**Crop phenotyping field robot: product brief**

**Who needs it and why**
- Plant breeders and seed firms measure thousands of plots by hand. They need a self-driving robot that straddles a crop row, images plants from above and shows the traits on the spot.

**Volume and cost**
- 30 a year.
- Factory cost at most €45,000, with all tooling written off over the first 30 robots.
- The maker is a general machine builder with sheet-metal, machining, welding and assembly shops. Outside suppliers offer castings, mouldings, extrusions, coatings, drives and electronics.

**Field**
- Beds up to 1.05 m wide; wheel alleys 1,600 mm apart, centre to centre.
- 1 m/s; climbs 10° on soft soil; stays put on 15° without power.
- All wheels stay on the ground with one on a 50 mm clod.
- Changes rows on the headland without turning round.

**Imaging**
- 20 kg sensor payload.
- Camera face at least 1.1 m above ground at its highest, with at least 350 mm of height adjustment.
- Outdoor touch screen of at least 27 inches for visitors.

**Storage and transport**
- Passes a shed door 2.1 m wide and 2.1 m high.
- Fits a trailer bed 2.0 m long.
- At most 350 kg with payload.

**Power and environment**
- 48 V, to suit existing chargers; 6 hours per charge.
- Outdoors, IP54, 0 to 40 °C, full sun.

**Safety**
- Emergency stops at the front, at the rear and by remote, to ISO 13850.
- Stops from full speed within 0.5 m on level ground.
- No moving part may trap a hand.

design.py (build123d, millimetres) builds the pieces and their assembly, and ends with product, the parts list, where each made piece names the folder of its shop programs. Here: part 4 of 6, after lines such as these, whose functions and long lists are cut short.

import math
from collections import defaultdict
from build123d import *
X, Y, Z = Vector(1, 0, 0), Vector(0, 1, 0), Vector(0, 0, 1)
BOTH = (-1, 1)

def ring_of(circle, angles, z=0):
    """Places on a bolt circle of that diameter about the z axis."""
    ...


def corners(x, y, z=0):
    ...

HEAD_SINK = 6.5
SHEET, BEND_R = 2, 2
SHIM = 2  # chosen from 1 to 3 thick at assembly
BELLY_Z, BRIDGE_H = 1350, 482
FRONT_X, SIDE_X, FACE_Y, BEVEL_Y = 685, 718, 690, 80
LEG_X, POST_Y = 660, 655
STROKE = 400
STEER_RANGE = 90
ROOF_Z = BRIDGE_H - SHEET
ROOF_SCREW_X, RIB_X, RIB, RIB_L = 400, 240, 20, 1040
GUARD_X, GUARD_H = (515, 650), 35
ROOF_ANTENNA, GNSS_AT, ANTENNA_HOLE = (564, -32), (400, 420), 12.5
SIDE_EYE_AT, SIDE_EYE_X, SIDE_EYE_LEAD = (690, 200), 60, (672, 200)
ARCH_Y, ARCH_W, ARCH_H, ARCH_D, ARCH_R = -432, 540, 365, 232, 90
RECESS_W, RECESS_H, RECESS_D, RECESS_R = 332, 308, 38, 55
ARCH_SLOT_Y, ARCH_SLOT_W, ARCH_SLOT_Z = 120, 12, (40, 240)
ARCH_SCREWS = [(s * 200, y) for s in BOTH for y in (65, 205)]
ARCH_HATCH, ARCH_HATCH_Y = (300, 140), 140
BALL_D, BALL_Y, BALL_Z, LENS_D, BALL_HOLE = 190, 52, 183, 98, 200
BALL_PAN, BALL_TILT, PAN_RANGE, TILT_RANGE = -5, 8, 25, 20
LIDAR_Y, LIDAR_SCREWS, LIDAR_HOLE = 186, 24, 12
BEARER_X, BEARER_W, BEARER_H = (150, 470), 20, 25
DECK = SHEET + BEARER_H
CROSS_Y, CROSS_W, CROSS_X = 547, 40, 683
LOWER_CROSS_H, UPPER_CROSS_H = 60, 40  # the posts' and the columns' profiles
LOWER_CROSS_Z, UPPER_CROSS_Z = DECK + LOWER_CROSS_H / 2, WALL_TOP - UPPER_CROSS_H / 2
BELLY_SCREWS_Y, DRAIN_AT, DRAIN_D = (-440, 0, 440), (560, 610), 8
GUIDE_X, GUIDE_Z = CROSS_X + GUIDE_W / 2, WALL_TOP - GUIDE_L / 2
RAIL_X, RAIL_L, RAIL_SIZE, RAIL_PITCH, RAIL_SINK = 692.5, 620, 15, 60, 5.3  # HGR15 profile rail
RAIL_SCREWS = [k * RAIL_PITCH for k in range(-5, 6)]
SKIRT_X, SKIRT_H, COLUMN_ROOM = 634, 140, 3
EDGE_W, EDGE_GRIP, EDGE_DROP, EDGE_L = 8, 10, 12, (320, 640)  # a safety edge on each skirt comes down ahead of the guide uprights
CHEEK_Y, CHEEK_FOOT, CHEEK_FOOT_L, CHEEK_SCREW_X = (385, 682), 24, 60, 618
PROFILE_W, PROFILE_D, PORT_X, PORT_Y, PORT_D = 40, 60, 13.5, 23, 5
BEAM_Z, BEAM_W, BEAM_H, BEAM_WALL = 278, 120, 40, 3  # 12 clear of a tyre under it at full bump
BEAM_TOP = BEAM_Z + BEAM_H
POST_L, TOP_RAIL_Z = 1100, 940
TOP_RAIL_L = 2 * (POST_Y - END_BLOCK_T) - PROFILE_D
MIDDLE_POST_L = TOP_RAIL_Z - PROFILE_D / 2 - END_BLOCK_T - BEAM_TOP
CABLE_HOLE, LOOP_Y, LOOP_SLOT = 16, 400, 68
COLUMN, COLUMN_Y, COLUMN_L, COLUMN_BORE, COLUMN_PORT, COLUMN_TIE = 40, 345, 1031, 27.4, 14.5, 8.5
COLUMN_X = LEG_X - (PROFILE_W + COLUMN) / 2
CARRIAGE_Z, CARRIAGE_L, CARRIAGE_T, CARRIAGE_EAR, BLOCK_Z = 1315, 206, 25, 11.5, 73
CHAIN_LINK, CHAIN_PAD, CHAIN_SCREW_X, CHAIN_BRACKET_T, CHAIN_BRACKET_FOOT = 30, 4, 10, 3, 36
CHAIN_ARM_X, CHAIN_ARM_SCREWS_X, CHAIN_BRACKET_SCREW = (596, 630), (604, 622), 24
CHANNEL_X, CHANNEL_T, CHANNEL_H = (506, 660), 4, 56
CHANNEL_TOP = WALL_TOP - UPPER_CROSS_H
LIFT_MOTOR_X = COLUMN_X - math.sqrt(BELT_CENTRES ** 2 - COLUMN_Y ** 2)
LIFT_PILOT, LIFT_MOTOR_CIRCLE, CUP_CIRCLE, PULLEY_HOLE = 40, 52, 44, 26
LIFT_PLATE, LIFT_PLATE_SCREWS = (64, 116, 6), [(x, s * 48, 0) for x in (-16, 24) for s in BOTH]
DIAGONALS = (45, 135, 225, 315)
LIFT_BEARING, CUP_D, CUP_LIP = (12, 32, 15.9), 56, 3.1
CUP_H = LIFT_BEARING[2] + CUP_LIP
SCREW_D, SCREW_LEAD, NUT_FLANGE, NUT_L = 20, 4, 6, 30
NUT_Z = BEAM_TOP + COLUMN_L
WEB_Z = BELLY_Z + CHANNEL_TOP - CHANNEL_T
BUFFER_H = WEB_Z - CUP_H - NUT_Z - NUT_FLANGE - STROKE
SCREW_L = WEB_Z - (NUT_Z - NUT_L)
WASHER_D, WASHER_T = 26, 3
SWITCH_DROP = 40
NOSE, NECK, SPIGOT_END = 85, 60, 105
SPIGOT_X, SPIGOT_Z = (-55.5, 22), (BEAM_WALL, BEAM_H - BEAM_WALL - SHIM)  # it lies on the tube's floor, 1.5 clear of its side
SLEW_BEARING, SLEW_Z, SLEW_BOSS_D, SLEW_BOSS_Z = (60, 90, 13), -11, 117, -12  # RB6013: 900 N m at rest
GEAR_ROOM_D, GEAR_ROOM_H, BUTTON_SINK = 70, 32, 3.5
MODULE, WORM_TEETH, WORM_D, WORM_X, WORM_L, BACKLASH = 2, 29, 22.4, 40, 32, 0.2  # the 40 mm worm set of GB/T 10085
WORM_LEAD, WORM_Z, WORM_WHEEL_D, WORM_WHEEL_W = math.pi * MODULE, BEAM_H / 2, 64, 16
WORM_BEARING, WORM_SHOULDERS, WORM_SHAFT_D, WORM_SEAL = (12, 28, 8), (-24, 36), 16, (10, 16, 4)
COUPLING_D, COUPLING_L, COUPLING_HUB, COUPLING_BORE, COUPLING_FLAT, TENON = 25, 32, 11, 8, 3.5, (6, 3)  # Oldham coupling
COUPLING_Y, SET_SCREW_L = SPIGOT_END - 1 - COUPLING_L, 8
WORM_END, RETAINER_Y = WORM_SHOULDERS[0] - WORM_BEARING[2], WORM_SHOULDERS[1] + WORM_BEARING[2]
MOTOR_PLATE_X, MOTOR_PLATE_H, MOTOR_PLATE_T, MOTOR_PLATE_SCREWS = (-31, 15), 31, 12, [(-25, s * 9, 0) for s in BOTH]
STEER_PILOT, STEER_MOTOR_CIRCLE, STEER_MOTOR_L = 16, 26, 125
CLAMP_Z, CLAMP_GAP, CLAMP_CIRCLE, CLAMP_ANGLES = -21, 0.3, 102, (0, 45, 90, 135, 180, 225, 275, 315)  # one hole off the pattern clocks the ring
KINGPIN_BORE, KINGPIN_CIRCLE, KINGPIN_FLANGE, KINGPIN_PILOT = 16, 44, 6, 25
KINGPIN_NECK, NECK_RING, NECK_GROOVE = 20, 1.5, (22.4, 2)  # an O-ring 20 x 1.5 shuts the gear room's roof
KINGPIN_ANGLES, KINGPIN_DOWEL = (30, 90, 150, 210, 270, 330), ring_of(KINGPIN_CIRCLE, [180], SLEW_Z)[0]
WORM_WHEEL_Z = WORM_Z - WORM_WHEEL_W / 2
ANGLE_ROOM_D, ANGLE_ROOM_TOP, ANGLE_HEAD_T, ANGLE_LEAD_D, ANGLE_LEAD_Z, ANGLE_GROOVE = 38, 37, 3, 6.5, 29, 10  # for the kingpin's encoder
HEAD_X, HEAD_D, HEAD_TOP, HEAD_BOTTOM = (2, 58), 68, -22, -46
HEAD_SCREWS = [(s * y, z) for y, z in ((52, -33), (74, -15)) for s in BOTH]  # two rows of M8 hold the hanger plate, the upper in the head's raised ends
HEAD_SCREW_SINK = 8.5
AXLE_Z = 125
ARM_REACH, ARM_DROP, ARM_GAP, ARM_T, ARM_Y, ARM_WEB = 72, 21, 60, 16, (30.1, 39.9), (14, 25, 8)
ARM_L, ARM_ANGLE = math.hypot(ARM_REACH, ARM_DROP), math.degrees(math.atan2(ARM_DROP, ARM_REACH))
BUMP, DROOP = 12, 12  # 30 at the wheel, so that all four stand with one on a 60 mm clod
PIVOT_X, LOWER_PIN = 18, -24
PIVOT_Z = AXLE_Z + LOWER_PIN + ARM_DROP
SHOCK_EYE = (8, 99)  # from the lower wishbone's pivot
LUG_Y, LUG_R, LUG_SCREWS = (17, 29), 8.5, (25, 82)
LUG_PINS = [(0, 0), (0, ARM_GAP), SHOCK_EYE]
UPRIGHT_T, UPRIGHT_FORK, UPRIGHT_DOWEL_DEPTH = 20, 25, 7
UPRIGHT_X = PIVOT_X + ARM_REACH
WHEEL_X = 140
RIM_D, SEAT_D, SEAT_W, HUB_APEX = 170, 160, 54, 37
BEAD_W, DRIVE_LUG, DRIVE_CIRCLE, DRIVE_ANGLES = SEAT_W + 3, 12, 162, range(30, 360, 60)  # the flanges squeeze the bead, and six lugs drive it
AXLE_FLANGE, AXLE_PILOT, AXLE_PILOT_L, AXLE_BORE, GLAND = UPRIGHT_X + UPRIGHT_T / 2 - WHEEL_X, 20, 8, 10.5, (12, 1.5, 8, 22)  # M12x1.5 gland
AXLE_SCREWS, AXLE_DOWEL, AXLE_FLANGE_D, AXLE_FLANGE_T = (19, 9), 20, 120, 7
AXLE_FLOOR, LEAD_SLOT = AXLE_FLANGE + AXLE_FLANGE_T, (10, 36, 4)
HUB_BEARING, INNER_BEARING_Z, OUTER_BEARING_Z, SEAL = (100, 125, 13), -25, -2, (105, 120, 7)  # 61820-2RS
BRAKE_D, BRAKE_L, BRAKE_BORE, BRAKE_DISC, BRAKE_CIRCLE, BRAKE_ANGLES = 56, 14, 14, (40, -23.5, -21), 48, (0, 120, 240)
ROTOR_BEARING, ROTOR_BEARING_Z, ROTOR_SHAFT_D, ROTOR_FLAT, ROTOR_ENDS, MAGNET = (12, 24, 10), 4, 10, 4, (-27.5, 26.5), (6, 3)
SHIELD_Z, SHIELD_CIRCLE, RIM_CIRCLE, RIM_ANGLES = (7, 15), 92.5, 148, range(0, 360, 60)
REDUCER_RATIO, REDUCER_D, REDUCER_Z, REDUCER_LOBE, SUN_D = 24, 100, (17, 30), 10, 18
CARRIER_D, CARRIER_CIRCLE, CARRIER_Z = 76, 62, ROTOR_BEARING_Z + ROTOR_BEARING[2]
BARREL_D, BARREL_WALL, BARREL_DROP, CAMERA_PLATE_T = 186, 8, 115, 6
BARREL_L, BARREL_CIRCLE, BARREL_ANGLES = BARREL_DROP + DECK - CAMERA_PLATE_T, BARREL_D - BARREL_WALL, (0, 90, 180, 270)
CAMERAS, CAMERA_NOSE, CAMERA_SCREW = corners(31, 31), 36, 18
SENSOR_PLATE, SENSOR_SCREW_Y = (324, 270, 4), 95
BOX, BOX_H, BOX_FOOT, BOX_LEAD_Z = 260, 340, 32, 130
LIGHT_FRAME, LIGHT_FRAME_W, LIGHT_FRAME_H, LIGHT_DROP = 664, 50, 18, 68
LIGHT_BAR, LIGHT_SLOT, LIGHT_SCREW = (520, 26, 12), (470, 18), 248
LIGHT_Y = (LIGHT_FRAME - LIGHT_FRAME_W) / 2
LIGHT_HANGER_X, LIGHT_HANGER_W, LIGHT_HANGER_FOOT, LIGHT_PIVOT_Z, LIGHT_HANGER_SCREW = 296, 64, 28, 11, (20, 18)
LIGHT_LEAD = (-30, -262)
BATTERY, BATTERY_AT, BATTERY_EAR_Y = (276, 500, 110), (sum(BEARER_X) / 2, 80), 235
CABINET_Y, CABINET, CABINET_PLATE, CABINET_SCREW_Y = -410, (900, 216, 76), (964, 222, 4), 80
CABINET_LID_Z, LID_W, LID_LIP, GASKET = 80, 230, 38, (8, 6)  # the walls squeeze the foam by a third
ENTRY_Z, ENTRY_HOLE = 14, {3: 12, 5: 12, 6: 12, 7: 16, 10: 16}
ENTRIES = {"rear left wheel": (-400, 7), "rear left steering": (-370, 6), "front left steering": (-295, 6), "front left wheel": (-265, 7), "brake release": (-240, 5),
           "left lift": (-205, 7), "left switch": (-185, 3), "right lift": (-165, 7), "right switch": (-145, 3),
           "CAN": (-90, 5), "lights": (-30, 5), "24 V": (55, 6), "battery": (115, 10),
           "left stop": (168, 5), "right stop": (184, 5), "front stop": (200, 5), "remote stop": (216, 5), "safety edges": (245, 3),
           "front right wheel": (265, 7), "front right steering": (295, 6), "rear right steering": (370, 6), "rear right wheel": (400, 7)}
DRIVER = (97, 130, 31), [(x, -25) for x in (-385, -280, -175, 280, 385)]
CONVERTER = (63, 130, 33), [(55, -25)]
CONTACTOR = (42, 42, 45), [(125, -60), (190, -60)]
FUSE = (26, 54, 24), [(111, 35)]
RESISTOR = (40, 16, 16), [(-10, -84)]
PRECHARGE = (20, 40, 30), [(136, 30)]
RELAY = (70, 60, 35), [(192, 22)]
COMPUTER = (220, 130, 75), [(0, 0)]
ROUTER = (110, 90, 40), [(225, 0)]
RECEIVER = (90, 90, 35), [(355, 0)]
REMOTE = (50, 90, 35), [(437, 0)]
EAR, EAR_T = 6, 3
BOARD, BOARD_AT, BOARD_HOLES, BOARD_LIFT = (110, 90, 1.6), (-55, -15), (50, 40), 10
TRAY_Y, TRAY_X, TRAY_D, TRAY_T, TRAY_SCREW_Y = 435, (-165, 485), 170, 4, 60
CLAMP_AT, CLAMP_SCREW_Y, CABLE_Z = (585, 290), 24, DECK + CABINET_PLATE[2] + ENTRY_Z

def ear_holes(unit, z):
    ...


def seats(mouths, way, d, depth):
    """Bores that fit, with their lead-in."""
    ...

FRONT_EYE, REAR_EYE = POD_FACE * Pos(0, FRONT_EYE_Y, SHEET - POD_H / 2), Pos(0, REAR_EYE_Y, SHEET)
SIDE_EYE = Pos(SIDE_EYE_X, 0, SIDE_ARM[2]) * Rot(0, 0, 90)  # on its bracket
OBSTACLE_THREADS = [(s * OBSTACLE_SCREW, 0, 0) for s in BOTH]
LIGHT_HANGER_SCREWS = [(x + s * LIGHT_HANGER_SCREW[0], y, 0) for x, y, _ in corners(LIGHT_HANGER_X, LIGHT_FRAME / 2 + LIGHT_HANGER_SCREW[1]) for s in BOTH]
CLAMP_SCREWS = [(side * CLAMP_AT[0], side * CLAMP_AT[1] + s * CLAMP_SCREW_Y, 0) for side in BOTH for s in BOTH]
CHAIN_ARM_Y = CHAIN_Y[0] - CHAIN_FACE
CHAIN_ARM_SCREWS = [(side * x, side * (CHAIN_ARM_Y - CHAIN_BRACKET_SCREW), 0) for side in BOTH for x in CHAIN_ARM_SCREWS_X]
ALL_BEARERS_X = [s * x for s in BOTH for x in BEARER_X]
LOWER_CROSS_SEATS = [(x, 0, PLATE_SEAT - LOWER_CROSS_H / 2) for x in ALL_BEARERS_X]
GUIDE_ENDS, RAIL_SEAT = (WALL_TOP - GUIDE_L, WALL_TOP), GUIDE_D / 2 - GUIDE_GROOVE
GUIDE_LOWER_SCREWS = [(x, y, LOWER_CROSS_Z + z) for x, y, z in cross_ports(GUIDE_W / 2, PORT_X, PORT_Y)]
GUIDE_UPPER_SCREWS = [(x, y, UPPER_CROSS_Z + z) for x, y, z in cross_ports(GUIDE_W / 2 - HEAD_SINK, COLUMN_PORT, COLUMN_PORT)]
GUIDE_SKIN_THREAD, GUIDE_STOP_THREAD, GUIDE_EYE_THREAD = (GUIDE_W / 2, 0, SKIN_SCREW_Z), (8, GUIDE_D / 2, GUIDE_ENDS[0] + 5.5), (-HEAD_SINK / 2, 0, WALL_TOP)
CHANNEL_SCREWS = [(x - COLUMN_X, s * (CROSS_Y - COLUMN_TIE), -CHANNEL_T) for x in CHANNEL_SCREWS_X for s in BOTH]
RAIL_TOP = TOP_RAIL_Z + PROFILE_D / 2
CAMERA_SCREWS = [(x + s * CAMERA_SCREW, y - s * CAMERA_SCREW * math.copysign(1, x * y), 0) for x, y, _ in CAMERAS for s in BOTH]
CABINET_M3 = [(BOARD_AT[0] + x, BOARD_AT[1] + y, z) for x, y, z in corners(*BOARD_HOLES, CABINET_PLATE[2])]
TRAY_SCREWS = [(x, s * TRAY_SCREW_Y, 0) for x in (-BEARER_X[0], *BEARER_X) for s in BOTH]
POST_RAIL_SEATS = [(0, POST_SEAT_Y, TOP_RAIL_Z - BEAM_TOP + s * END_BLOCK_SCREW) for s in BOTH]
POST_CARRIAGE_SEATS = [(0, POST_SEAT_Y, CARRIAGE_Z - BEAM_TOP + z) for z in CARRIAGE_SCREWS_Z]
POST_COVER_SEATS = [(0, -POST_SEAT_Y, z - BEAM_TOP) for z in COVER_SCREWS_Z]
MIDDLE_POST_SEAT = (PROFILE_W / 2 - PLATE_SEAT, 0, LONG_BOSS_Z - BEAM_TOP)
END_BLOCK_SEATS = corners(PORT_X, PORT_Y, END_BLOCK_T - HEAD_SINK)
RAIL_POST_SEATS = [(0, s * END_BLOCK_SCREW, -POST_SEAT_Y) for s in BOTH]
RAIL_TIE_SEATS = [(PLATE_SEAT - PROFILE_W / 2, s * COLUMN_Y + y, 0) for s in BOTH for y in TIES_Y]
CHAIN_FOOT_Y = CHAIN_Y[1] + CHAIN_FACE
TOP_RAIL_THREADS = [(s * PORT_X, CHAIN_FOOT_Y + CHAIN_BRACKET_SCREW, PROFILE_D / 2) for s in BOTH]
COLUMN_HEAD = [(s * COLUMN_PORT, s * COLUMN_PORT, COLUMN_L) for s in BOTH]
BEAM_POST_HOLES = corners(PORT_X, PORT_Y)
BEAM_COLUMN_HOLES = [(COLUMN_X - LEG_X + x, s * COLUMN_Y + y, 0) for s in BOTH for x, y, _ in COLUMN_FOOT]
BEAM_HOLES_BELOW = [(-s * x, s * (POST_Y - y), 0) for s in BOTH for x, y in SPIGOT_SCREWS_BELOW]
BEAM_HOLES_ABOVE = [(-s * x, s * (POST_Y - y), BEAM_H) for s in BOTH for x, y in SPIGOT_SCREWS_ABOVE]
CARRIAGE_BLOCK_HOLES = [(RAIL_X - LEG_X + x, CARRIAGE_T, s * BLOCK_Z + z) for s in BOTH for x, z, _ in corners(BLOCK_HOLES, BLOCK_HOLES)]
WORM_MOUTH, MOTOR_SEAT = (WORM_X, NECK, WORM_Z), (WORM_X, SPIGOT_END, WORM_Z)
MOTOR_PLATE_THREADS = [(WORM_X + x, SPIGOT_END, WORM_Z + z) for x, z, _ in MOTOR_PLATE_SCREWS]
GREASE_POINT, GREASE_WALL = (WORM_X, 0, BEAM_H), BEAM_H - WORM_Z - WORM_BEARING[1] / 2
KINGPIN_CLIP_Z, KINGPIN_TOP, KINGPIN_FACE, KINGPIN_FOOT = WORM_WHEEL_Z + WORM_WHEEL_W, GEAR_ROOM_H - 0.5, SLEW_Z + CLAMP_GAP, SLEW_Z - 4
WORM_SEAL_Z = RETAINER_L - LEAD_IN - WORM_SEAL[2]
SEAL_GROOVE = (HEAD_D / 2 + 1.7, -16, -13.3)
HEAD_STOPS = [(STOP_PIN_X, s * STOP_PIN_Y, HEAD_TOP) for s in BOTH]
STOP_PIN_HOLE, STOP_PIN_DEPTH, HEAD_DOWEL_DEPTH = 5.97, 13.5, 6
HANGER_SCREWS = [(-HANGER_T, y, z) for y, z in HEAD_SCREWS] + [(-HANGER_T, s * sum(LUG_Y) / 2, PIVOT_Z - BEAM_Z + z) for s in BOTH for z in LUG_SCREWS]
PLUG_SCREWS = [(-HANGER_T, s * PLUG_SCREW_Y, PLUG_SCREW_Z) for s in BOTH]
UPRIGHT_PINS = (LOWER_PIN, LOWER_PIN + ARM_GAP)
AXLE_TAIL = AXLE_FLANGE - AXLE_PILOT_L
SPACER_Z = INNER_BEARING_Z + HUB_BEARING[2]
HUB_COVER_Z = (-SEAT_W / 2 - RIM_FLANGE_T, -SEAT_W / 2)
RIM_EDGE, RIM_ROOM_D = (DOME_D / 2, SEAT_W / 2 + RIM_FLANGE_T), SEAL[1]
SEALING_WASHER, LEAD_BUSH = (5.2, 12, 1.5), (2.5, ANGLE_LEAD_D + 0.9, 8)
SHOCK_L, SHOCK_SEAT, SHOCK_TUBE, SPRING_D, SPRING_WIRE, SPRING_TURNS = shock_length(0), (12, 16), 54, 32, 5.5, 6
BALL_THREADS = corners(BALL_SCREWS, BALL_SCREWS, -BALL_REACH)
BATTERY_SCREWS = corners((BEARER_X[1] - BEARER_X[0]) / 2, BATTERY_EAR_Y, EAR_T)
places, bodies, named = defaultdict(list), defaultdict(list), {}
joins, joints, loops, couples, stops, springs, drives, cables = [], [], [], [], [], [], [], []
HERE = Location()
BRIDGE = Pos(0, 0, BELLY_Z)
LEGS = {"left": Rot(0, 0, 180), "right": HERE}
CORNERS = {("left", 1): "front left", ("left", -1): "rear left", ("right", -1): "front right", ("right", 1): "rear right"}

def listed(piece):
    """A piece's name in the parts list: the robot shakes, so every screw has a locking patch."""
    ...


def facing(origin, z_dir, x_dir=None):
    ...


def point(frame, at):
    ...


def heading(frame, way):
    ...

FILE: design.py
class Bench:
    """One sub-assembly. Places and ways are given in its frame; a way is the side that a piece comes from, or its moves outward."""

    def __init__(self, name, frame, body):
        self.name, self.frame, self.body, self.steps = name, frame, body, []

    def copy(self, piece, at=HERE, body=None):
        places[piece].append(self.frame * at)
        name = f"{listed(piece)}-{len(places[piece])}"
        bodies[body or self.body].append(name)
        return name

    def step(self, names, way=None, travel=100, **more):
        if isinstance(way, list):
            more["path"] = [heading(self.frame, move) * move.length for move in way]
        elif way:
            more.update({"from": heading(self.frame, way), "travel": travel})
        self.steps.append({"put": names, **more})
        return names

    def put(self, piece, place=HERE, way=None, travel=100, body=None, join=(), **more):
        name, = self.step([self.copy(piece, place, body)], way, travel, **more)
        joins.extend([name, other, kind] for other, kind in join)
        return name

    def each(self, piece, mouths, way, travel=100, body=None, join=(), then=(), **more):
        """Copies that go in along their own axis."""
        names = self.step([self.copy(piece, facing(at, way), body) for at in mouths], [way * travel, *then] if then else way, travel, **more)
        joins.extend([name, other, kind] for name in names for other, kind in join)
        return names

    def plates(self, seats, way, along, travel):
        """Slot plates, slid in from a profile's end; their screws will come from that way."""
        return self.step([self.copy("Slot plate", facing(at, way, along)) for at in seats], along, travel)

    def bearing(self, piece, at, way, inner_body, outer_body, travel=100):
        return self.step([self.copy(f"{piece} inner ring", at, inner_body), self.copy(f"{piece} outer ring", at, outer_body)], way, travel)

    def take(self, other, way=None, travel=100, **more):
        self.steps.append({"group": other.name, "steps": other.steps})
        self.step(["@" + other.name], way, travel, **more)


def moved(mouths, way, by):
    return [Vector(at) + way * by for at in mouths]


def joint(name, kind, on, moves, frame, at, axis, **more):
    joints.append({"name": name, "type": kind, "on": on, "moves": moves, "at": point(frame, at), "axis": heading(frame, axis), **more})

def wheel_unit(corner, frame, hand):
    """Axle, brake, encoder, motor, reducer, rim and tyre, bolted to the upright."""
    fixed, turning, spinning = f"{corner} upright", f"{corner} wheel", f"{corner} rotor"
    hub = frame * facing((WHEEL_X, 0, AXLE_Z), X, Y)
    unit = Bench(f"{corner} wheel unit", hub, fixed)
    axle = unit.put("Stub axle")
    unit.each("Cable gland", [(0, 0, AXLE_TAIL)], -Z, 30)
    unit.each("Dowel 5x12", [(0, AXLE_DOWEL, AXLE_FLANGE + 6)], -Z, 40, join=[(axle, "press")])
    unit.put("Wheel encoder", HERE, Z, 60, join=[(axle, "glue")])
    unit.step([unit.copy("Brake magnet"), unit.copy("Brake disc", HERE, spinning)], Z, 60)
    unit.each("Countersunk screw M3x20", ring_of(BRAKE_CIRCLE, BRAKE_ANGLES, AXLE_FLOOR + BRAKE_L), Z, 60)
    stator = unit.put("Hub motor stator", HERE, Z, 60, join=[(axle, "glue")])

    lid = Bench(f"{corner} hub cover", hub, turning)
    cover = lid.put("Hub cover")
    lid.put("Shaft seal", Pos(0, 0, HUB_COVER_Z[0]), -Z, 30, join=[(cover, "press")])
    inner, outer = lid.bearing("Hub bearing", Pos(0, 0, INNER_BEARING_Z), Z, fixed, turning, 30)
    unit.take(lid, Z, 60)
    joins.extend([[inner, axle, "press"], [outer, cover, "press"]])  # here and below, k5 journals and H7 seats are drawn at their nominal size
    unit.put("Axle spacer", Pos(0, 0, SPACER_Z), Z, 40)
    inner, outer = unit.bearing("Hub bearing", Pos(0, 0, OUTER_BEARING_Z), Z, fixed, turning, 30)
    joins.append([inner, axle, "press"])

    core = Bench(f"{corner} rotor", hub, spinning)
    shaft = core.put("Rotor shaft")
    rotor = core.put("Hub motor rotor", HERE, -Z, 40, join=[(shaft, "glue")])
    core.put("Brake hub", HERE, -Z, 20, join=[(shaft, "glue")])
    core.put("Encoder magnet", Pos(0, 0, ROTOR_ENDS[0]), -Z, 20, join=[(shaft, "glue")])
    gear = Bench(f"{corner} reducer", hub, fixed)
    shield = gear.put("Motor shield")
    rings = gear.bearing("Rotor bearing", Pos(0, 0, ROTOR_BEARING_Z), Z, spinning, fixed, 30)
    joins.extend([ring, seat, "press"] for ring, seat in zip(rings, (shaft, shield)))
    gear.put("Reducer carrier", HERE, Z, 30)
    gear.each("Countersunk screw M4x16", ring_of(CARRIER_CIRCLE, DRIVE_ANGLES, SHIELD_Z[0]), -Z, 30)
    # While the shaft is pressed in, a sleeve through the carrier's bore backs the bearing's inner ring; the sun then slides on the flat, between the planets.
    gear.take(core, -Z, 40)
    sun = gear.put("Reducer sun", HERE, Z, 30, spinning)
    unit.take(gear, Z, 60)
    unit.each("Countersunk screw M4x12", ring_of(SHIELD_CIRCLE, RIM_ANGLES, SHIELD_Z[1]), Z, 40)
    ring = unit.put("Reducer ring", HERE, Z, 30, turning)

    rim = unit.put("Rim", HERE, Z, 70, turning, join=[(outer, "press")])
    unit.each("Countersunk screw M4x16", ring_of(RIM_CIRCLE, RIM_ANGLES, HUB_COVER_Z[0]), -Z, 40, turning)
    tyre = unit.put("Tyre", Rot(0, 90 - 90 * hand, 0), Z, 90, turning, join=[(rim, "press")])
    unit.put("Rim flange", Pos(0, 0, SEAT_W / 2), Z, 30, turning)
    unit.each("Countersunk screw M4x16", ring_of(RIM_CIRCLE, RIM_ANGLES, RIM_EDGE[1]), Z, 30, turning)

    knuckle = Bench(f"{corner} upright", frame * Pos(UPRIGHT_X, 0, AXLE_Z), fixed)
    upright = knuckle.put("Upright")
    for s in BOTH:
        knuckle.each("Pivot bush", [(0, s * LUG_Y[1], z) for z in UPRIGHT_PINS], Y * s, 20, join=[(upright, "press")])
    unit.take(knuckle, -Z, 40)
    unit.each("Cap screw M6x20", corners(*AXLE_SCREWS, AXLE_FLANGE - UPRIGHT_T + HEAD_SINK), -Z, 40)

    joint(turning, "hinge", fixed, turning, frame, (WHEEL_X, 0, AXLE_Z), X * hand)
    joint(spinning, "hinge", fixed, spinning, frame, (WHEEL_X, 0, AXLE_Z), X * hand)
    couples.append({"follows": spinning, "drive": turning, "ratio": -REDUCER_RATIO, "between": [sun, ring], "unit": True})
    # 1.15 N m of the motor's 1.4 give 25 N m at the wheel. The brake's 1.3 N m give 31: four hold 1,000 N, a slope of 20 degrees with the payload
    drives.append({"joint": turning, "by": [stator, rotor], "rated": 25, "peak": 50, "speed": 458, "brake": True})
    named[corner, "tyre"], named[corner, "hub"] = tyre, hub
    return unit


def wheel_module(corner, frame, end, hand):
    """The hanger plate with its wishbones, damper and wheel."""
    head, lower, upper, upright, tube, piston = (f"{corner} {part}" for part in ("head", "lower arm", "upper arm", "upright", "damper", "damper rod"))
    module = Bench(f"{corner} wheel module", frame, head)
    module.put("Hanger plate" if end < 0 else "Mirrored hanger plate", Pos(HEAD_X[0], 0, BEAM_Z))
    bench = Bench(f"{corner} lug", frame * Pos(PIVOT_X, 0, PIVOT_Z), head)
    lug = bench.put("Pivot lug")
    for s in BOTH:
        bench.each("Pivot bush", [(x, s * LUG_Y[1], z) for x, z in LUG_PINS], Y * s, 20, join=[(lug, "press")])
    module.take(bench, X, 50)
    module.each("Cap screw M6x30", moved(HANGER_SCREWS[len(HEAD_SCREWS):], Vector(HEAD_X[0] + HEAD_SINK, 0, BEAM_Z), 1), -X, 50)

    def pin(at, length, body):
        module.each(f"Shoulder screw 8x{length}", [(at[0], end * length / 2, at[1])], Y * end, 2 * length, body)
        module.each("Flange lock nut M6", [(at[0], -end * length / 2, at[1])], Y * -end, 30, body)

    inner = [(PIVOT_X, PIVOT_Z + z) for z in (0, ARM_GAP)]
    outer = [(UPRIGHT_X, AXLE_Z + z) for z in UPRIGHT_PINS]
    eye = (PIVOT_X + SHOCK_EYE[0], PIVOT_Z + SHOCK_EYE[1])
    for at, body in zip(inner, (lower, upper)):
        module.put("Wishbone", Pos(at[0], 0, at[1]) * Rot(0, ARM_ANGLE, 0), X, 100, body)
        pin(at, 80, body)
    axis = Vector(outer[1][0] - eye[0], 0, outer[1][1] - eye[1]).normalized()
    shock = facing((eye[0], 0, eye[1]), axis, Y)
    case, stem, coil = module.step([module.copy("Damper body", shock, tube), module.copy("Damper rod", shock, piston), module.copy("Damper spring", shock * Pos(0, 0, SHOCK_SEAT[1]), tube)], Z, 110)
    pin(eye, 60, head)
    module.take(wheel_unit(corner, frame, hand), X, 60)
    for at, body in zip(outer, (lower, upper)):
        pin(at, 80, body)
    module.put("Wheel plug", Pos(0, 0, BEAM_Z), -Z, 150)
    module.each("Cap screw M4x20", moved(PLUG_SCREWS, Vector(HEAD_X[0] + HEAD_SINK, 0, BEAM_Z), 1), -X, 40)

    on_pin = lambda at: (at[0], 0, at[1])
    travel = f"{corner} suspension"
    joint(travel, "hinge", head, lower, frame, on_pin(inner[0]), -Y, range=[-DROOP, BUMP])
    joint(f"{corner} lower knuckle", "hinge", lower, upright, frame, on_pin(outer[0]), -Y)
    joint(f"{corner} upper pivot", "hinge", head, upper, frame, on_pin(inner[1]), -Y)
    joint(f"{corner} damper eye", "hinge", head, tube, frame, on_pin(eye), -Y)
    joint(f"{corner} damper stroke", "slide", tube, piston, frame, on_pin(eye), axis)
    loops.extend({"between": [upper, other], "at": point(frame, on_pin(outer[1])), "axis": heading(frame, Y)} for other in (upright, piston))
    stops.extend({"joint": travel, "at": at, "between": [case, stem]} for at in (-DROOP, BUMP))
    springs.append({"copy": coil, "from": [tube, point(frame * shock, (0, 0, SHOCK_SEAT[1]))], "to": [piston, point(frame * shock, (0, 0, SHOCK_L - SHOCK_SEAT[1]))]})
    return module


def corner_unit(side, end):
    """A corner post with its steering gear."""
    corner, leg = CORNERS[side, end], f"{side} leg"
    head, shaft = f"{corner} head", f"{corner} worm"
    frame = LEGS[side] * Pos(LEG_X, end * POST_Y, 0)
    pivot = frame * Pos(0, 0, BEAM_Z)
    unit = Bench(f"{corner} corner", pivot * Rot(0, 0, 90 + 90 * end), leg)
    housing = unit.put("Steering housing")
    named[corner, "post"] = unit.put("Corner post", Pos(0, 0, BEAM_H), Z)
    unit.each("Button screw M6x20", corners(PORT_X, PORT_Y, GEAR_ROOM_H + BUTTON_SINK), -Z, 70)
    unit.plates(moved(POST_RAIL_SEATS + POST_CARRIAGE_SEATS, Z, BEAM_H), -Y, Z, POST_L)
    unit.plates(moved(POST_COVER_SEATS, Z, BEAM_H), Y, Z, POST_L)
    unit.each("Grease nipple", [GREASE_POINT], Z, 20)
    unit.put("Neck O-ring", Pos(0, 0, ANGLE_ROOM_TOP + NECK_GROOVE[1] / 2), -Z, 70)
    unit.put("Kingpin encoder", Pos(0, 0, ANGLE_ROOM_TOP - ANGLE_HEAD_T), -Z, 70, join=[(housing, "glue")])
    unit.each("Lead bush", [(0, SPIGOT_END - LEAD_BUSH[2], ANGLE_LEAD_Z)], Y, 20, join=[(housing, "press")])
    along_worm = facing((WORM_X, 0, WORM_Z), Y, -X)
    unit.bearing("Worm bearing", along_worm * Pos(0, 0, WORM_END), Y, shaft, leg, 150)

    spindle = Bench(f"{corner} kingpin", pivot, head)
    kingpin = spindle.put("Kingpin")
    inner, outer = spindle.bearing("Crossed roller bearing", Pos(0, 0, SLEW_Z), -Z, head, leg, 30)
    clutch = spindle.put("Tolerance ring", Pos(0, 0, WORM_WHEEL_Z), Z, 30, join=[(kingpin, "press")])
    wheel = spindle.put("Worm wheel", Pos(0, 0, WORM_Z) * Rot(0, 0, 90 + 90 * end), Z, 30, join=[(clutch, "press")])
    spindle.put("Circlip", Pos(0, 0, KINGPIN_CLIP_Z), Z, 20, join=[(kingpin, "snap")])
    spindle.put("Kingpin encoder ring", Pos(0, 0, KINGPIN_TOP), Z, 20, join=[(kingpin, "glue")])
    spindle.each("Dowel 5x12", moved([KINGPIN_DOWEL], Z, 12 - HEAD_DOWEL_DEPTH), -Z, 30, join=[(kingpin, "press")])
    unit.take(spindle, -Z, 60)
    joins.extend([[inner, kingpin, "press"], [outer, housing, "press"]])

    seal = Bench(f"{corner} clamp ring", unit.frame, leg)
    seal.put("Clamp ring")
    seal.put("O-ring", Pos(0, 0, sum(SEAL_GROOVE[1:]) / 2), -Z, 20)
    unit.take(seal, -Z, 30)
    unit.each("Countersunk screw M5x20", ring_of(CLAMP_CIRCLE, CLAMP_ANGLES, CLAMP_Z), -Z, 30)
    # The near bearing is pressed on at the bench, with the worm's far end on the anvil. The outer rings slide in, between the bore's floor and the retainer.
    cartridge = Bench(f"{corner} worm", unit.frame * along_worm, shaft)
    worm = cartridge.put("Worm")
    near, _ = cartridge.bearing("Worm bearing", Pos(0, 0, WORM_SHOULDERS[1]), Z, shaft, leg, 60)
    joins.append([near, worm, "press"])
    unit.take(cartridge, Y, 150, lead=WORM_LEAD, at=point(unit.frame, WORM_MOUTH))
    gland = Bench(f"{corner} worm retainer", unit.frame * along_worm * Pos(0, 0, RETAINER_Y), leg)
    retainer = gland.put("Worm retainer")
    gland.put("Worm seal", Pos(0, 0, WORM_SEAL_Z), Z, 20, join=[(retainer, "press")])
    unit.take(gland, Y, 70)

    def couple(bench, at, way, screw_way):
        hub = facing(at, way, screw_way)
        bench.put("Coupling hub", hub, way, 40, shaft)
        bench.each("Set screw M5x8", [(hub * Pos(COUPLING_FLAT + SET_SCREW_L, 0, COUPLING_HUB / 2)).position], screw_way, 30, shaft)

    couple(unit, (WORM_X, COUPLING_Y, WORM_Z), Y, X)
    unit.put("Coupling disc", facing((WORM_X, COUPLING_Y + COUPLING_L / 2, WORM_Z), Y, X), Y, 30, shaft)
    motor = Bench(f"{corner} steering motor", unit.frame * facing(MOTOR_SEAT, Y, X), leg)
    motor.put("Motor plate")
    by = motor.step([motor.copy("Steering gearmotor", Pos(0, 0, MOTOR_PLATE_T)), motor.copy("Steering motor shaft", Pos(0, 0, MOTOR_PLATE_T) * Rot(0, 0, 90), shaft)], Z, 30)
    motor.each("Countersunk screw M3x16", ring_of(STEER_MOTOR_CIRCLE, DIAGONALS), -Z, 30)
    couple(motor, (0, 0, COUPLING_Y + COUPLING_L - SPIGOT_END), -Z, Y)
    unit.take(motor, Y, 30)
    unit.each("Cap screw M4x20", moved(MOTOR_PLATE_THREADS, Y, MOTOR_PLATE_T), Y, 140)
    unit.put("Spigot shim", Pos(0, 0, SPIGOT_Z[1]), Z, 20, join=[(housing, "glue")])

    steering = f"{corner} steering"
    joint(steering, "hinge", leg, head, pivot, (0, 0, 0), Z, range=[-STEER_RANGE, STEER_RANGE])  # the stop pin meets 7 and 30 degrees further on
    joint(shaft, "hinge", leg, shaft, unit.frame, (WORM_X, 0, WORM_Z), Y)
    couples.append({"follows": shaft, "drive": steering, "ratio": -WORM_TEETH, "between": [worm, wheel]})
    drives.append({"joint": steering, "by": by, "rated": 40, "peak": 60, "speed": 45})
    named[corner, "housing"] = unit.frame
    return unit


def hang_wheel(leg, side, end):
    """The head and wheel module go under a corner once its spigot is screwed into the beam."""
    corner, frame, bench = CORNERS[side, end], LEGS[side] * Pos(LEG_X, end * POST_Y, 0), leg.frame
    head, leg.frame = f"{corner} head", frame * Pos(0, 0, BEAM_Z)
    yoke = Bench(head, leg.frame, head)
    block = yoke.put("Steering head")
    yoke.each("Stop pin", moved([HEAD_STOPS[end > 0]], -Z, STOP_PIN_DEPTH), Z, 30, join=[(block, "press")])
    leg.take(yoke, -Z, 30)
    leg.each("Cap screw M6x40", ring_of(KINGPIN_CIRCLE, KINGPIN_ANGLES, HEAD_BOTTOM + HEAD_SINK), -Z, 60, head)
    leg.put("Wheel socket", HERE, -Z, 40, head, join=[(block, "press")])
    leg.take(wheel_module(corner, frame, end, 1 if side == "right" else -1), -Z, 60)
    leg.each("Cap screw M8x30", moved(HANGER_SCREWS[:len(HEAD_SCREWS)], X, HEAD_X[0] + HEAD_SCREW_SINK), -X, 90, head)
    leg.frame = bench


def end_block(bench, at, way, x_dir):
    place = facing(at, way, x_dir)
    bench.put("End block", place, way, 30)
    bench.each("Cap screw M6x30", [(place * Pos(seat)).position for seat in END_BLOCK_SEATS], way, 40)


def leg_unit(side):
    leg = Bench(f"{side} leg", LEGS[side] * Pos(LEG_X, 0, 0), f"{side} leg")
    leg.put("Beam", Pos(0, 0, BEAM_Z))
    leg.put("Beam grommet", Pos(0, 0, BEAM_TOP - BEAM_WALL), Z, 20)
    leg.put("Middle post", Pos(0, 0, BEAM_TOP), Z)
    leg.each("Cap screw M6x20", moved(BEAM_POST_HOLES, Z, BEAM_TOP - BEAM_WALL), -Z, 70)
    leg.plates(moved([MIDDLE_POST_SEAT], Z, BEAM_TOP), -X, Z, MIDDLE_POST_L)
    end_block(leg, (0, 0, BEAM_TOP + MIDDLE_POST_L), Z, X)
    top = Bench(f"{side} top rail", leg.frame * Pos(0, 0, TOP_RAIL_Z), leg.body)
    rail = top.put("Top rail")
    top.plates(RAIL_POST_SEATS, Z, Y, TOP_RAIL_L)
    top.plates(RAIL_TIE_SEATS, X, Y, TOP_RAIL_L)
    for end in BOTH:
        end_block(top, (0, end * TOP_RAIL_L / 2, 0), Y * end, X)
    leg.take(top, Z)
    leg.each("Cap screw M6x20", moved(RAIL_POST_SEATS, Z, TOP_RAIL_Z), Z, 90)
    columns = [Pos(COLUMN_X - LEG_X, s * COLUMN_Y, 0) for s in BOTH]
    leg.step([leg.copy("Lift column", at * Pos(0, 0, BEAM_TOP)) for at in columns], -X, 60)
    leg.each("Cap screw M5x16", moved(BEAM_COLUMN_HOLES, Z, BEAM_TOP - BEAM_WALL), -Z, 70)
    leg.each("Cap screw M5x16", moved(RAIL_TIE_SEATS, Z, TOP_RAIL_Z), X, 90)
    drains = [BEAM_COLUMN_HOLES[0], BEAM_COLUMN_HOLES[-1]]
    for piece, spots in (("Drain plug", drains), ("Beam plug", BEAM_POST_HOLES + BEAM_COLUMN_HOLES[1:-1])):
        leg.step([leg.copy(piece, Pos(x, y, BEAM_Z)) for x, y, _ in spots], -Z, 20)
    for end in BOTH:
        leg.take(corner_unit(side, end), Y * end, 220)
        leg.each("Cap screw M6x20", [(0, end * (POST_Y - y), BEAM_TOP + z) for _, y, z in POST_RAIL_SEATS], Y * end, 140)
    leg.each("Button screw M5x12", moved(BEAM_HOLES_BELOW, Z, BEAM_Z), -Z, 20)
    leg.each("Button screw M5x16", moved(BEAM_HOLES_ABOVE, Z, BEAM_Z), Z, 30)
    for end in BOTH:
        hang_wheel(leg, side, end)
    leg.put("Loop grommet", Pos(0, LOOP_Y, RAIL_TOP), Z, 20, join=[(rail, "press")])
    leg.put("Chain foot", Pos(-LEG_X, CHAIN_FOOT_Y, RAIL_TOP), Z, 20)
    leg.each("Button screw M5x16", moved(TOP_RAIL_THREADS, Z, TOP_RAIL_Z + CHAIN_BRACKET_T), Z, 30)
    for end, at in zip(BOTH, columns):
        screw = f"{CORNERS[side, end]} lift screw"
        spindle = Bench(screw, leg.frame * at, screw)
        named[screw] = spindle.step([spindle.copy("Lift screw", Pos(0, 0, WEB_Z)), spindle.copy("Lift nut", Pos(0, 0, NUT_Z), leg.body)])
        named[screw, "washer"] = spindle.put("End washer", Pos(0, 0, WEB_Z - SCREW_L - WASHER_T), -Z, 20)
        spindle.each("Button screw M5x12", [(0, 0, WEB_Z - SCREW_L - WASHER_T)], -Z, 30)
        leg.take(spindle, Z, 60)
        leg.each("Cap screw M5x16", moved(COLUMN_HEAD, at.position + Z * (BEAM_TOP + NUT_FLANGE), 1), Z, 40)
    return leg


EDGE_Y = FACE_Y - 1 - EDGE_L[0] / 2


def obstacle_camera(bench, eye, way, travel=100):
    bench.put("Obstacle camera", eye, way, travel)
    bench.each("Button screw M4x8", [(eye * Pos(x, y, -SHEET)).position for x, y, _ in OBSTACLE_THREADS], -Plane(eye).z_dir, 20)


def bridge_frame():
    """The screwed frame, with everything that it carries before it goes on the legs."""
    frame = Bench("bridge frame", BRIDGE, "bridge")
    ends = [Rot(0, 0, 90 - 90 * end) * Pos(0, CROSS_Y, 0) for end in BOTH]
    for end, at in zip(BOTH, ends):
        ladder = Bench(f"cross frame {end + 2}", BRIDGE * at, "bridge")
        ladder.put("Lower cross tube", Pos(0, 0, LOWER_CROSS_Z))
        ladder.plates(moved(LOWER_CROSS_SEATS, Z, LOWER_CROSS_Z), Z, X, 2 * CROSS_X)
        for s, piece in ((1, "Guide upright"), (-1, "Mirrored guide upright")):
            ladder.put(piece, Rot(0, 0, 90 - 90 * s) * Pos(GUIDE_X, 0, 0), X * s, 50)
            ladder.each("Cap screw M6x40", [(s * (GUIDE_X + x - HEAD_SINK), y, z) for x, y, z in GUIDE_LOWER_SCREWS], X * s, 60)
        ladder.put("Upper cross tube", Pos(0, 0, UPPER_CROSS_Z), Z, 60)
        for s in BOTH:
            ladder.each("Cap screw M5x40", [(s * (GUIDE_X + x), y, z) for x, y, z in GUIDE_UPPER_SCREWS], X * s, 60)
        frame.take(ladder, Y * end if end > 0 else None, 100)
    for side, turn in LEGS.items():
        bay = Bench(f"{side} lift channel", BRIDGE * turn, "bridge")
        channel = bay.put("Lift channel", Pos(COLUMN_X, 0, CHANNEL_TOP))
        for e in BOTH:
            bay.put("Bay cheek", Pos(SKIRT_X, e * sum(CHEEK_Y) / 2, DECK + LOWER_CROSS_H), -Z, 80, join=[(channel, "weld")])
        frame.frame = bay.frame
        frame.take(bay, Y, 1300)
        frame.each("Button screw M5x16", moved(CHANNEL_SCREWS, Vector(COLUMN_X, 0, CHANNEL_TOP), 1), -Z, 80)
        frame.each("Button screw M5x16", [(CHEEK_SCREW_X, e * sum(CHEEK_Y) / 2, DECK + LOWER_CROSS_H + SHEET) for e in BOTH], Z, 40)

    for side, turn in LEGS.items():
        frame.frame = BRIDGE * turn
        for e in BOTH:
            guide = Pos(RAIL_X, e * (CROSS_Y + RAIL_SEAT), 0) * Rot(0, 0, 90 - 90 * e)
            blocks = [guide * Pos(0, 0, CARRIAGE_Z - BELLY_Z + s * BLOCK_Z) for s in BOTH]
            _, *runners = frame.step([frame.copy("Guide rail", guide * Pos(0, 0, GUIDE_Z)), *[frame.copy("Guide block", at, f"{side} leg") for at in blocks]], Y * e, 150)
            heads = [(guide * Pos(0, RAIL_SIZE - RAIL_SINK, GUIDE_Z + z)).position for z in RAIL_SCREWS]
            frame.each("Cap screw M4x20", heads[4:], Y * e, 130)
            frame.each("Cap screw M4x20", heads[:4], Y * e, 130, aside={name: [0, 0, STROKE] for name in runners})
            frame.each("Cap screw M4x16", [(GUIDE_X + GUIDE_STOP_THREAD[0], e * (CROSS_Y + GUIDE_STOP_THREAD[1]), GUIDE_STOP_THREAD[2])], Y * e, 130)
            plate = Pos(LEG_X, e * (POST_Y - PROFILE_D / 2 - SHIM), CARRIAGE_Z - BELLY_Z) * Rot(90 + 90 * e, 0, 0)
            named[side, e, "carriage"] = frame.put("Carriage plate", plate, Y * e, 120, f"{side} leg")
            frame.each("Cap screw M4x16", [(plate * Pos(x, y - CARRIAGE_EAR, z)).position for x, y, z in CARRIAGE_BLOCK_HOLES], Y * e, 120, f"{side} leg")

            screw, web = f"{CORNERS[side, e]} lift screw", Pos(COLUMN_X, e * COLUMN_Y, WEB_Z - BELLY_Z)
            seat = Bench(f"{screw} bearing", frame.frame * web, "bridge")
            cup = seat.put("Bearing cup")
            _, outer = seat.bearing("Lift bearing", Pos(0, 0, -LIFT_BEARING[2]), Z, screw, "bridge", 30)
            named[screw, "buffer"] = seat.put("Lift buffer", Pos(0, 0, -CUP_H - BUFFER_H), -Z, 20, join=[(cup, "glue")])
            joins.append([outer, cup, "press"])  # the inner ring slides on, and the pulley clamps it to the screw's shoulder
            frame.take(seat, -Z, 600)
            frame.each("Button screw M5x12", moved(ring_of(CUP_CIRCLE, DIAGONALS, CHANNEL_T), web.position, 1), Z, 60)
        at = Pos(LIFT_MOTOR_X, 0, WEB_Z - BELLY_Z)
        motor = Bench(f"{side} lift motor", frame.frame * at * Pos(0, 0, -LIFT_PLATE[2]), "bridge")
        motor.put("Lift motor plate")
        named[motor.name] = motor.step([motor.copy("Lift gearmotor"), motor.copy("Lift motor shaft", Pos(0, 0, LIFT_PLATE[2]), motor.name)], -Z, 50)
        motor.each("Button screw M5x12", ring_of(LIFT_MOTOR_CIRCLE, DIAGONALS, LIFT_PLATE[2]), Z, 60)
        frame.take(motor, -Z, 630)
        washers = moved(LIFT_PLATE_SCREWS, at.position + Z * CHANNEL_T, 1)
        frame.each("End washer", washers, Z, 60)
        frame.each("Button screw M5x16", moved(washers, Z, WASHER_T), Z, 60)
        switch = [(CHANNEL_X[1], -COLUMN_Y, CHANNEL_TOP - SWITCH_DROP)]  # two nuts set its gap to the column
        for piece in ("Home switch", "Thin nut M8"):
            frame.each(piece, switch, X, 80)
        frame.each("Thin nut M8", moved(switch, -X, CHANNEL_T), -X, 15, then=[Z * -60])

    frame.frame = BRIDGE
    frame.step([frame.copy("Bearer", Pos(x, 0, SHEET)) for x in ALL_BEARERS_X], -Z, 200)
    frame.each("Cap screw M6x20", [(at * Pos(x, y, LOWER_CROSS_Z + z)).position for at in ends for x, y, z in LOWER_CROSS_SEATS], Z, 90)
    floor = Bench("belly", BRIDGE, "bridge")
    belly = floor.put("Belly")
    floor.each("Clinch nut", moved(LIGHT_HANGER_SCREWS, Z, SHEET), Z, 20, join=[(belly, "press")])
    floor.put("Sealing grommet 5", Pos(*LIGHT_LEAD, 0), Z, 20)
    obstacle_camera(floor, REAR_EYE, Z, 20)
    for turn in LEGS.values():
        for piece, y in (("Short safety edge", -EDGE_Y), ("Long safety edge", 0), ("Short safety edge", EDGE_Y)):
            floor.put(piece, turn * Pos(SKIRT_X - SHEET / 2, y, -SKIRT_H), -Z, 20, join=[(belly, "clamp")])
    floor.step([floor.copy("Cable clamp", turn * Pos(*CLAMP_AT, SHEET)) for turn in LEGS.values()], Z, 20)
    for side, turn in LEGS.items():
        arm = Bench(f"{side} chain arm", BRIDGE * turn * Pos(0, CHAIN_ARM_Y, 0), "bridge")
        sheet = arm.put("Chain arm")
        arm.each("Clinch nut", [(x, -CHAIN_BRACKET_SCREW, SHEET + CHAIN_BRACKET_T) for x in CHAIN_ARM_SCREWS_X], Z, 20, join=[(sheet, "press")])
        floor.take(arm, Z, 20)
    floor.each("Button screw M5x12", CLAMP_SCREWS + CHAIN_ARM_SCREWS, -Z, 170)
    frame.take(floor, -Z, 230)
    frame.each("Button screw M5x12", [(x, y, 0) for x in ALL_BEARERS_X for y in BELLY_SCREWS_Y], -Z, 170)
    return frame

def equip(frame):
    """Sensors, lights, batteries, cabinet and computer."""
    head = Bench("sensor head", BRIDGE * Pos(0, 0, -BARREL_DROP), "bridge")
    named["camera plate"] = head.put("Camera plate")
    for piece, (x, y, _) in zip(CROP_CAMERAS, CAMERAS):
        head.put(piece, Pos(x, y, CAMERA_PLATE_T) * Rot(0, 0, 0 if x * y > 0 else 90), Z, 30)
    head.each("Button screw M4x12", CAMERA_SCREWS, -Z, 30)
    head.put("Sensor barrel", Pos(0, 0, CAMERA_PLATE_T), Z, 300)
    head.each("Button screw M4x16", ring_of(BARREL_CIRCLE, BARREL_ANGLES), -Z, 30)
    head.put("Sensor plate", Pos(0, 0, BARREL_DROP + DECK), Z, 170)
    head.each("Button screw M4x12", ring_of(BARREL_CIRCLE, BARREL_ANGLES, BARREL_DROP + DECK + SENSOR_PLATE[2]), Z, 170)
    frame.take(head, Z, 600)
    box = Bench("imaging box", BRIDGE * Pos(0, 0, DECK + SENSOR_PLATE[2]), "bridge")
    first = box.put("Imaging box half")
    second = box.put("Imaging box half", Rot(0, 0, 180), -X - Y, 100, join=[(first, "weld")])
    box.put("Imaging box lid", Pos(0, 0, BOX_H), Z, 20, join=[(first, "weld"), (second, "weld")])
    for s, piece in zip(BOTH, ("Blind grommet", "Camera grommet")):
        box.put(piece, facing((0, s * (BOX / 2 - SHEET), BOX_LEAD_Z), Y * s, X), Y * s, 20)
    frame.take(box, Z, 460)
    frame.each("Button screw M5x16", corners(BEARER_X[0], SENSOR_SCREW_Y, DECK + SENSOR_PLATE[2] + SHEET), Z, 470)

    lights = Bench("light frame", BRIDGE * Pos(0, 0, -LIGHT_DROP), "bridge")
    lights.put("Light frame")
    lights.step([lights.copy("Light bar", Rot(0, 0, a) * Pos(0, LIGHT_Y, SHEET)) for a in range(0, 360, 90)], Z, 30)
    lights.each("Button screw M4x8", corners(LIGHT_SCREW, LIGHT_Y) + corners(LIGHT_Y, LIGHT_SCREW), -Z, 20)
    for e in BOTH:
        lights.step([lights.copy("Light hanger", Pos(s * LIGHT_HANGER_X, e * LIGHT_FRAME / 2, LIGHT_DROP) * Rot(0, 0, 90 - 90 * e)) for s in BOTH], Y * e, 20)
        lights.each("Button screw M4x12", [(s * LIGHT_HANGER_X, e * (LIGHT_FRAME / 2 + SHEET), LIGHT_PIVOT_Z) for s in BOTH], Y * e, 50)
        lights.each("Lock nut M4", [(s * LIGHT_HANGER_X, e * (LIGHT_FRAME / 2 - SHEET), LIGHT_PIVOT_Z) for s in BOTH], Y * -e, 12)
    frame.take(lights, -Z, 170)
    frame.each("Button screw M5x12", moved(LIGHT_HANGER_SCREWS, -Z, SHEET), -Z, 170)

    def mount(bench, top, units):
        for piece, unit in units.items():
            bench.step([bench.copy(piece, Pos(x, y, top)) for x, y in unit[1]], Z, 90)
        bench.each("Button screw M4x8", [at for unit in units.values() for at in ear_holes(unit, top + EAR_T)], Z, 90)

    cabinet, top = Bench("cabinet", BRIDGE * Pos(0, CABINET_Y, DECK), "bridge"), CABINET_PLATE[2]
    base = cabinet.put("Cabinet plate")
    wall = cabinet.put("Cabinet wall", Pos(0, 0, top), Z, 20, join=[(base, "weld")])
    rear = CABINET[1] / 2 - SHEET
    cabinet.put("Cabinet entry wall", Pos(0, rear, top), Y, 20, join=[(base, "weld"), (wall, "weld")])
    for size in ENTRY_HOLE:
        cabinet.each(f"Sealing grommet {size}", [(x, rear, top + ENTRY_Z) for x, d in ENTRIES.values() if d == size], Y, 20)
    mount(cabinet, top, {"Servo driver": DRIVER, "DC converter": CONVERTER, "Contactor": CONTACTOR, "Main fuse": FUSE, "Precharge resistor": RESISTOR,
                         "Precharge relay": PRECHARGE, "Safety relay": RELAY})
    cabinet.each("Board spacer", CABINET_M3, Z, 60)
    cabinet.put("Controller board", Pos(*BOARD_AT, top + BOARD_LIFT), Z, 60)
    cabinet.each("Cap screw M3x16", moved(CABINET_M3, Z, BOARD_LIFT + BOARD[2]), Z, 60)
    frame.take(cabinet, Z, 470)
    standoffs = moved(corners(BEARER_X[1], CABINET_SCREW_Y, DECK + top), Y, CABINET_Y)
    frame.each("Cabinet standoff", standoffs, Z, 470)
    lid = Bench("cabinet lid", cabinet.frame * Pos(0, 0, top + CABINET_LID_Z), "bridge")
    sheet = lid.put("Cabinet lid")
    lid.put("Cabinet gasket", HERE, -Z, 50, join=[(sheet, "glue")])
    frame.take(lid, Z, 470)
    frame.each("Button screw M5x12", moved(standoffs, Z, CABINET_LID_Z + SHEET), Z, 470)

    tray = Bench("computer tray", BRIDGE * Pos(0, TRAY_Y, DECK), "bridge")
    tray.put("Computer tray")
    mount(tray, TRAY_T, {"Computer": COMPUTER, "Router": ROUTER, "RTK receiver": RECEIVER, "Remote stop receiver": REMOTE})
    frame.take(tray, Z, 470)
    frame.each("Button screw M5x12", moved(TRAY_SCREWS, Vector(0, TRAY_Y, DECK + TRAY_T), 1), Z, 470)
    packs = [Vector(s * BATTERY_AT[0], BATTERY_AT[1], DECK) for s in BOTH]
    frame.step([frame.copy("Battery pack", Pos(at)) for at in packs], Z, 470)
    frame.each("Cap screw M6x16", [at for pack in packs for at in moved(BATTERY_SCREWS, pack, 1)], Z, 470)


CROP_CAMERAS = {"Hyperspectral camera": (54, 280), "Colour and depth camera": (54, 70), "Thermal camera": (46, 75), "Multispectral camera": (54, 60)}
BALL = BRIDGE * Pos(0, ARCH_Y + BALL_Y, BRIDGE_H + BALL_Z)


def antenna(bench, at, way, wall):
    bench.step([bench.copy(f"Antenna {part}", at) for part in ("base", "rod", "paddle", "radome")], way, 30)
    bench.each("Thin nut M12", [at.position - way * wall], -way, 20)


def arch_unit():
    arch = Bench("camera arch", BRIDGE * Pos(0, ARCH_Y, BRIDGE_H), "bridge")
    front = arch.put("Arch front")
    liner = arch.put("Recess liner", HERE, Y, 50, join=[(front, "weld")])
    back = arch.put("Recess back", Pos(0, RECESS_D, 0), Y, 20, join=[(liner, "weld")])
    band = arch.put("Arch band", HERE, Y, 60, join=[(front, "weld")])
    for s in BOTH:
        arch.put("Arch backing", Pos(s * (ARCH_W / 2 - SHEET), ARCH_SLOT_Y, 0) * Rot(0, 0, 90 - 90 * s), Y, 150, join=[(band, "weld")])
    base = Bench("arch floor", arch.frame, "bridge")
    floor = base.put("Arch floor")
    base.each("Clinch nut", [(x, y, SHEET) for x, y in ARCH_SCREWS], Z, 20, join=[(floor, "press")])
    arch.take(base, -Z, 20)
    joins.extend([floor, other, "weld"] for other in (band, back))
    arch.put("Arch rear", Pos(0, ARCH_D - SHEET, 0), Y, 20, join=[(band, "weld"), (floor, "weld")])
    arch.put("Lidar scanner", Pos(0, LIDAR_Y, ARCH_H), Z, 20)
    arch.each("Button screw M4x8", [(s * LIDAR_SCREWS, LIDAR_Y, ARCH_H - SHEET) for s in BOTH], -Z, 380)
    centre, ahead = Pos(0, BALL_Y, BALL_Z), Rot(90, 0, 0)
    panned = centre * Rot(0, 0, BALL_PAN)
    tilted = panned * Rot(BALL_TILT, 0, 0)
    socket, gimbal, ball, _ = arch.step([arch.copy("Camera socket", centre * ahead), arch.copy("Camera gimbal", panned * ahead, "camera gimbal"),
                                         arch.copy("Camera ball", tilted * ahead, "camera ball"), arch.copy("Camera lens", tilted * ahead, "camera ball")], -Y, 240)
    arch.each("Button screw M5x12", [(x, ARCH_D, BALL_Z + z) for x, z, _ in BALL_THREADS], Y, 20)
    joint("camera pan", "hinge", "bridge", "camera gimbal", BALL, (0, 0, 0), Z, range=[-PAN_RANGE - BALL_PAN, PAN_RANGE - BALL_PAN])
    joint("camera tilt", "hinge", "camera gimbal", "camera ball", BALL * Rot(0, 0, BALL_PAN), (0, 0, 0), X, range=[-TILT_RANGE - BALL_TILT, TILT_RANGE - BALL_TILT])
    drives.extend({"joint": name, "by": by, "rated": 0.5, "peak": 1, "speed": 60} for name, by in (("camera pan", [socket, gimbal]), ("camera tilt", [gimbal, ball])))
    return arch


def roof_unit():
    lid = Bench("roof", BRIDGE, "bridge")
    roof = lid.put("Roof", Pos(0, 0, ROOF_Z))
    for s in BOTH:
        lid.put("Roof rib", Pos(s * RIB_X, 0, ROOF_Z) * Rot(180, 0, 90 - 90 * s), -Z, 30, join=[(roof, "weld")])
        for x in GUARD_X:
            lid.put("Belt guard", Rot(0, 0, 90 - 90 * s) * Pos(x, 0, ROOF_Z), -Z, 30, join=[(roof, "weld")])
    arms = [turn * Pos(*SIDE_EYE_AT, BRIDGE_H) for turn in LEGS.values()]
    for at in arms:
        lid.put("Side camera bracket", at, Z, 30, join=[(roof, "weld")])
    lid.put("Roof gasket", Pos(0, 0, ROOF_Z), -Z, 30, join=[(roof, "glue")])
    lid.put("Roof grommet", Pos(0, ARCH_Y + ARCH_HATCH_Y, ROOF_Z), Z, 20)
    for turn, at in zip(LEGS.values(), arms):
        lid.put("Sealing grommet 5", turn * Pos(*SIDE_EYE_LEAD, ROOF_Z), Z, 20)
        obstacle_camera(lid, at * SIDE_EYE, Z)
    lid.take(arch_unit(), Z, 30)
    washers = [(x, ARCH_Y + y, ROOF_Z) for x, y in ARCH_SCREWS]
    lid.each("Sealing washer", washers, -Z, 40)
    lid.each("Button screw M5x12", moved(washers, -Z, SEALING_WASHER[2]), -Z, 40)
    antenna(lid, Pos(*ROOF_ANTENNA, BRIDGE_H), Z, SHEET)
    lid.each("GNSS antenna", [(s * GNSS_AT[0], GNSS_AT[1], BRIDGE_H) for s in BOTH], Z, 30)
    lid.each("Thin nut M12", [(s * GNSS_AT[0], GNSS_AT[1], ROOF_Z) for s in BOTH], -Z, 40)
    return lid
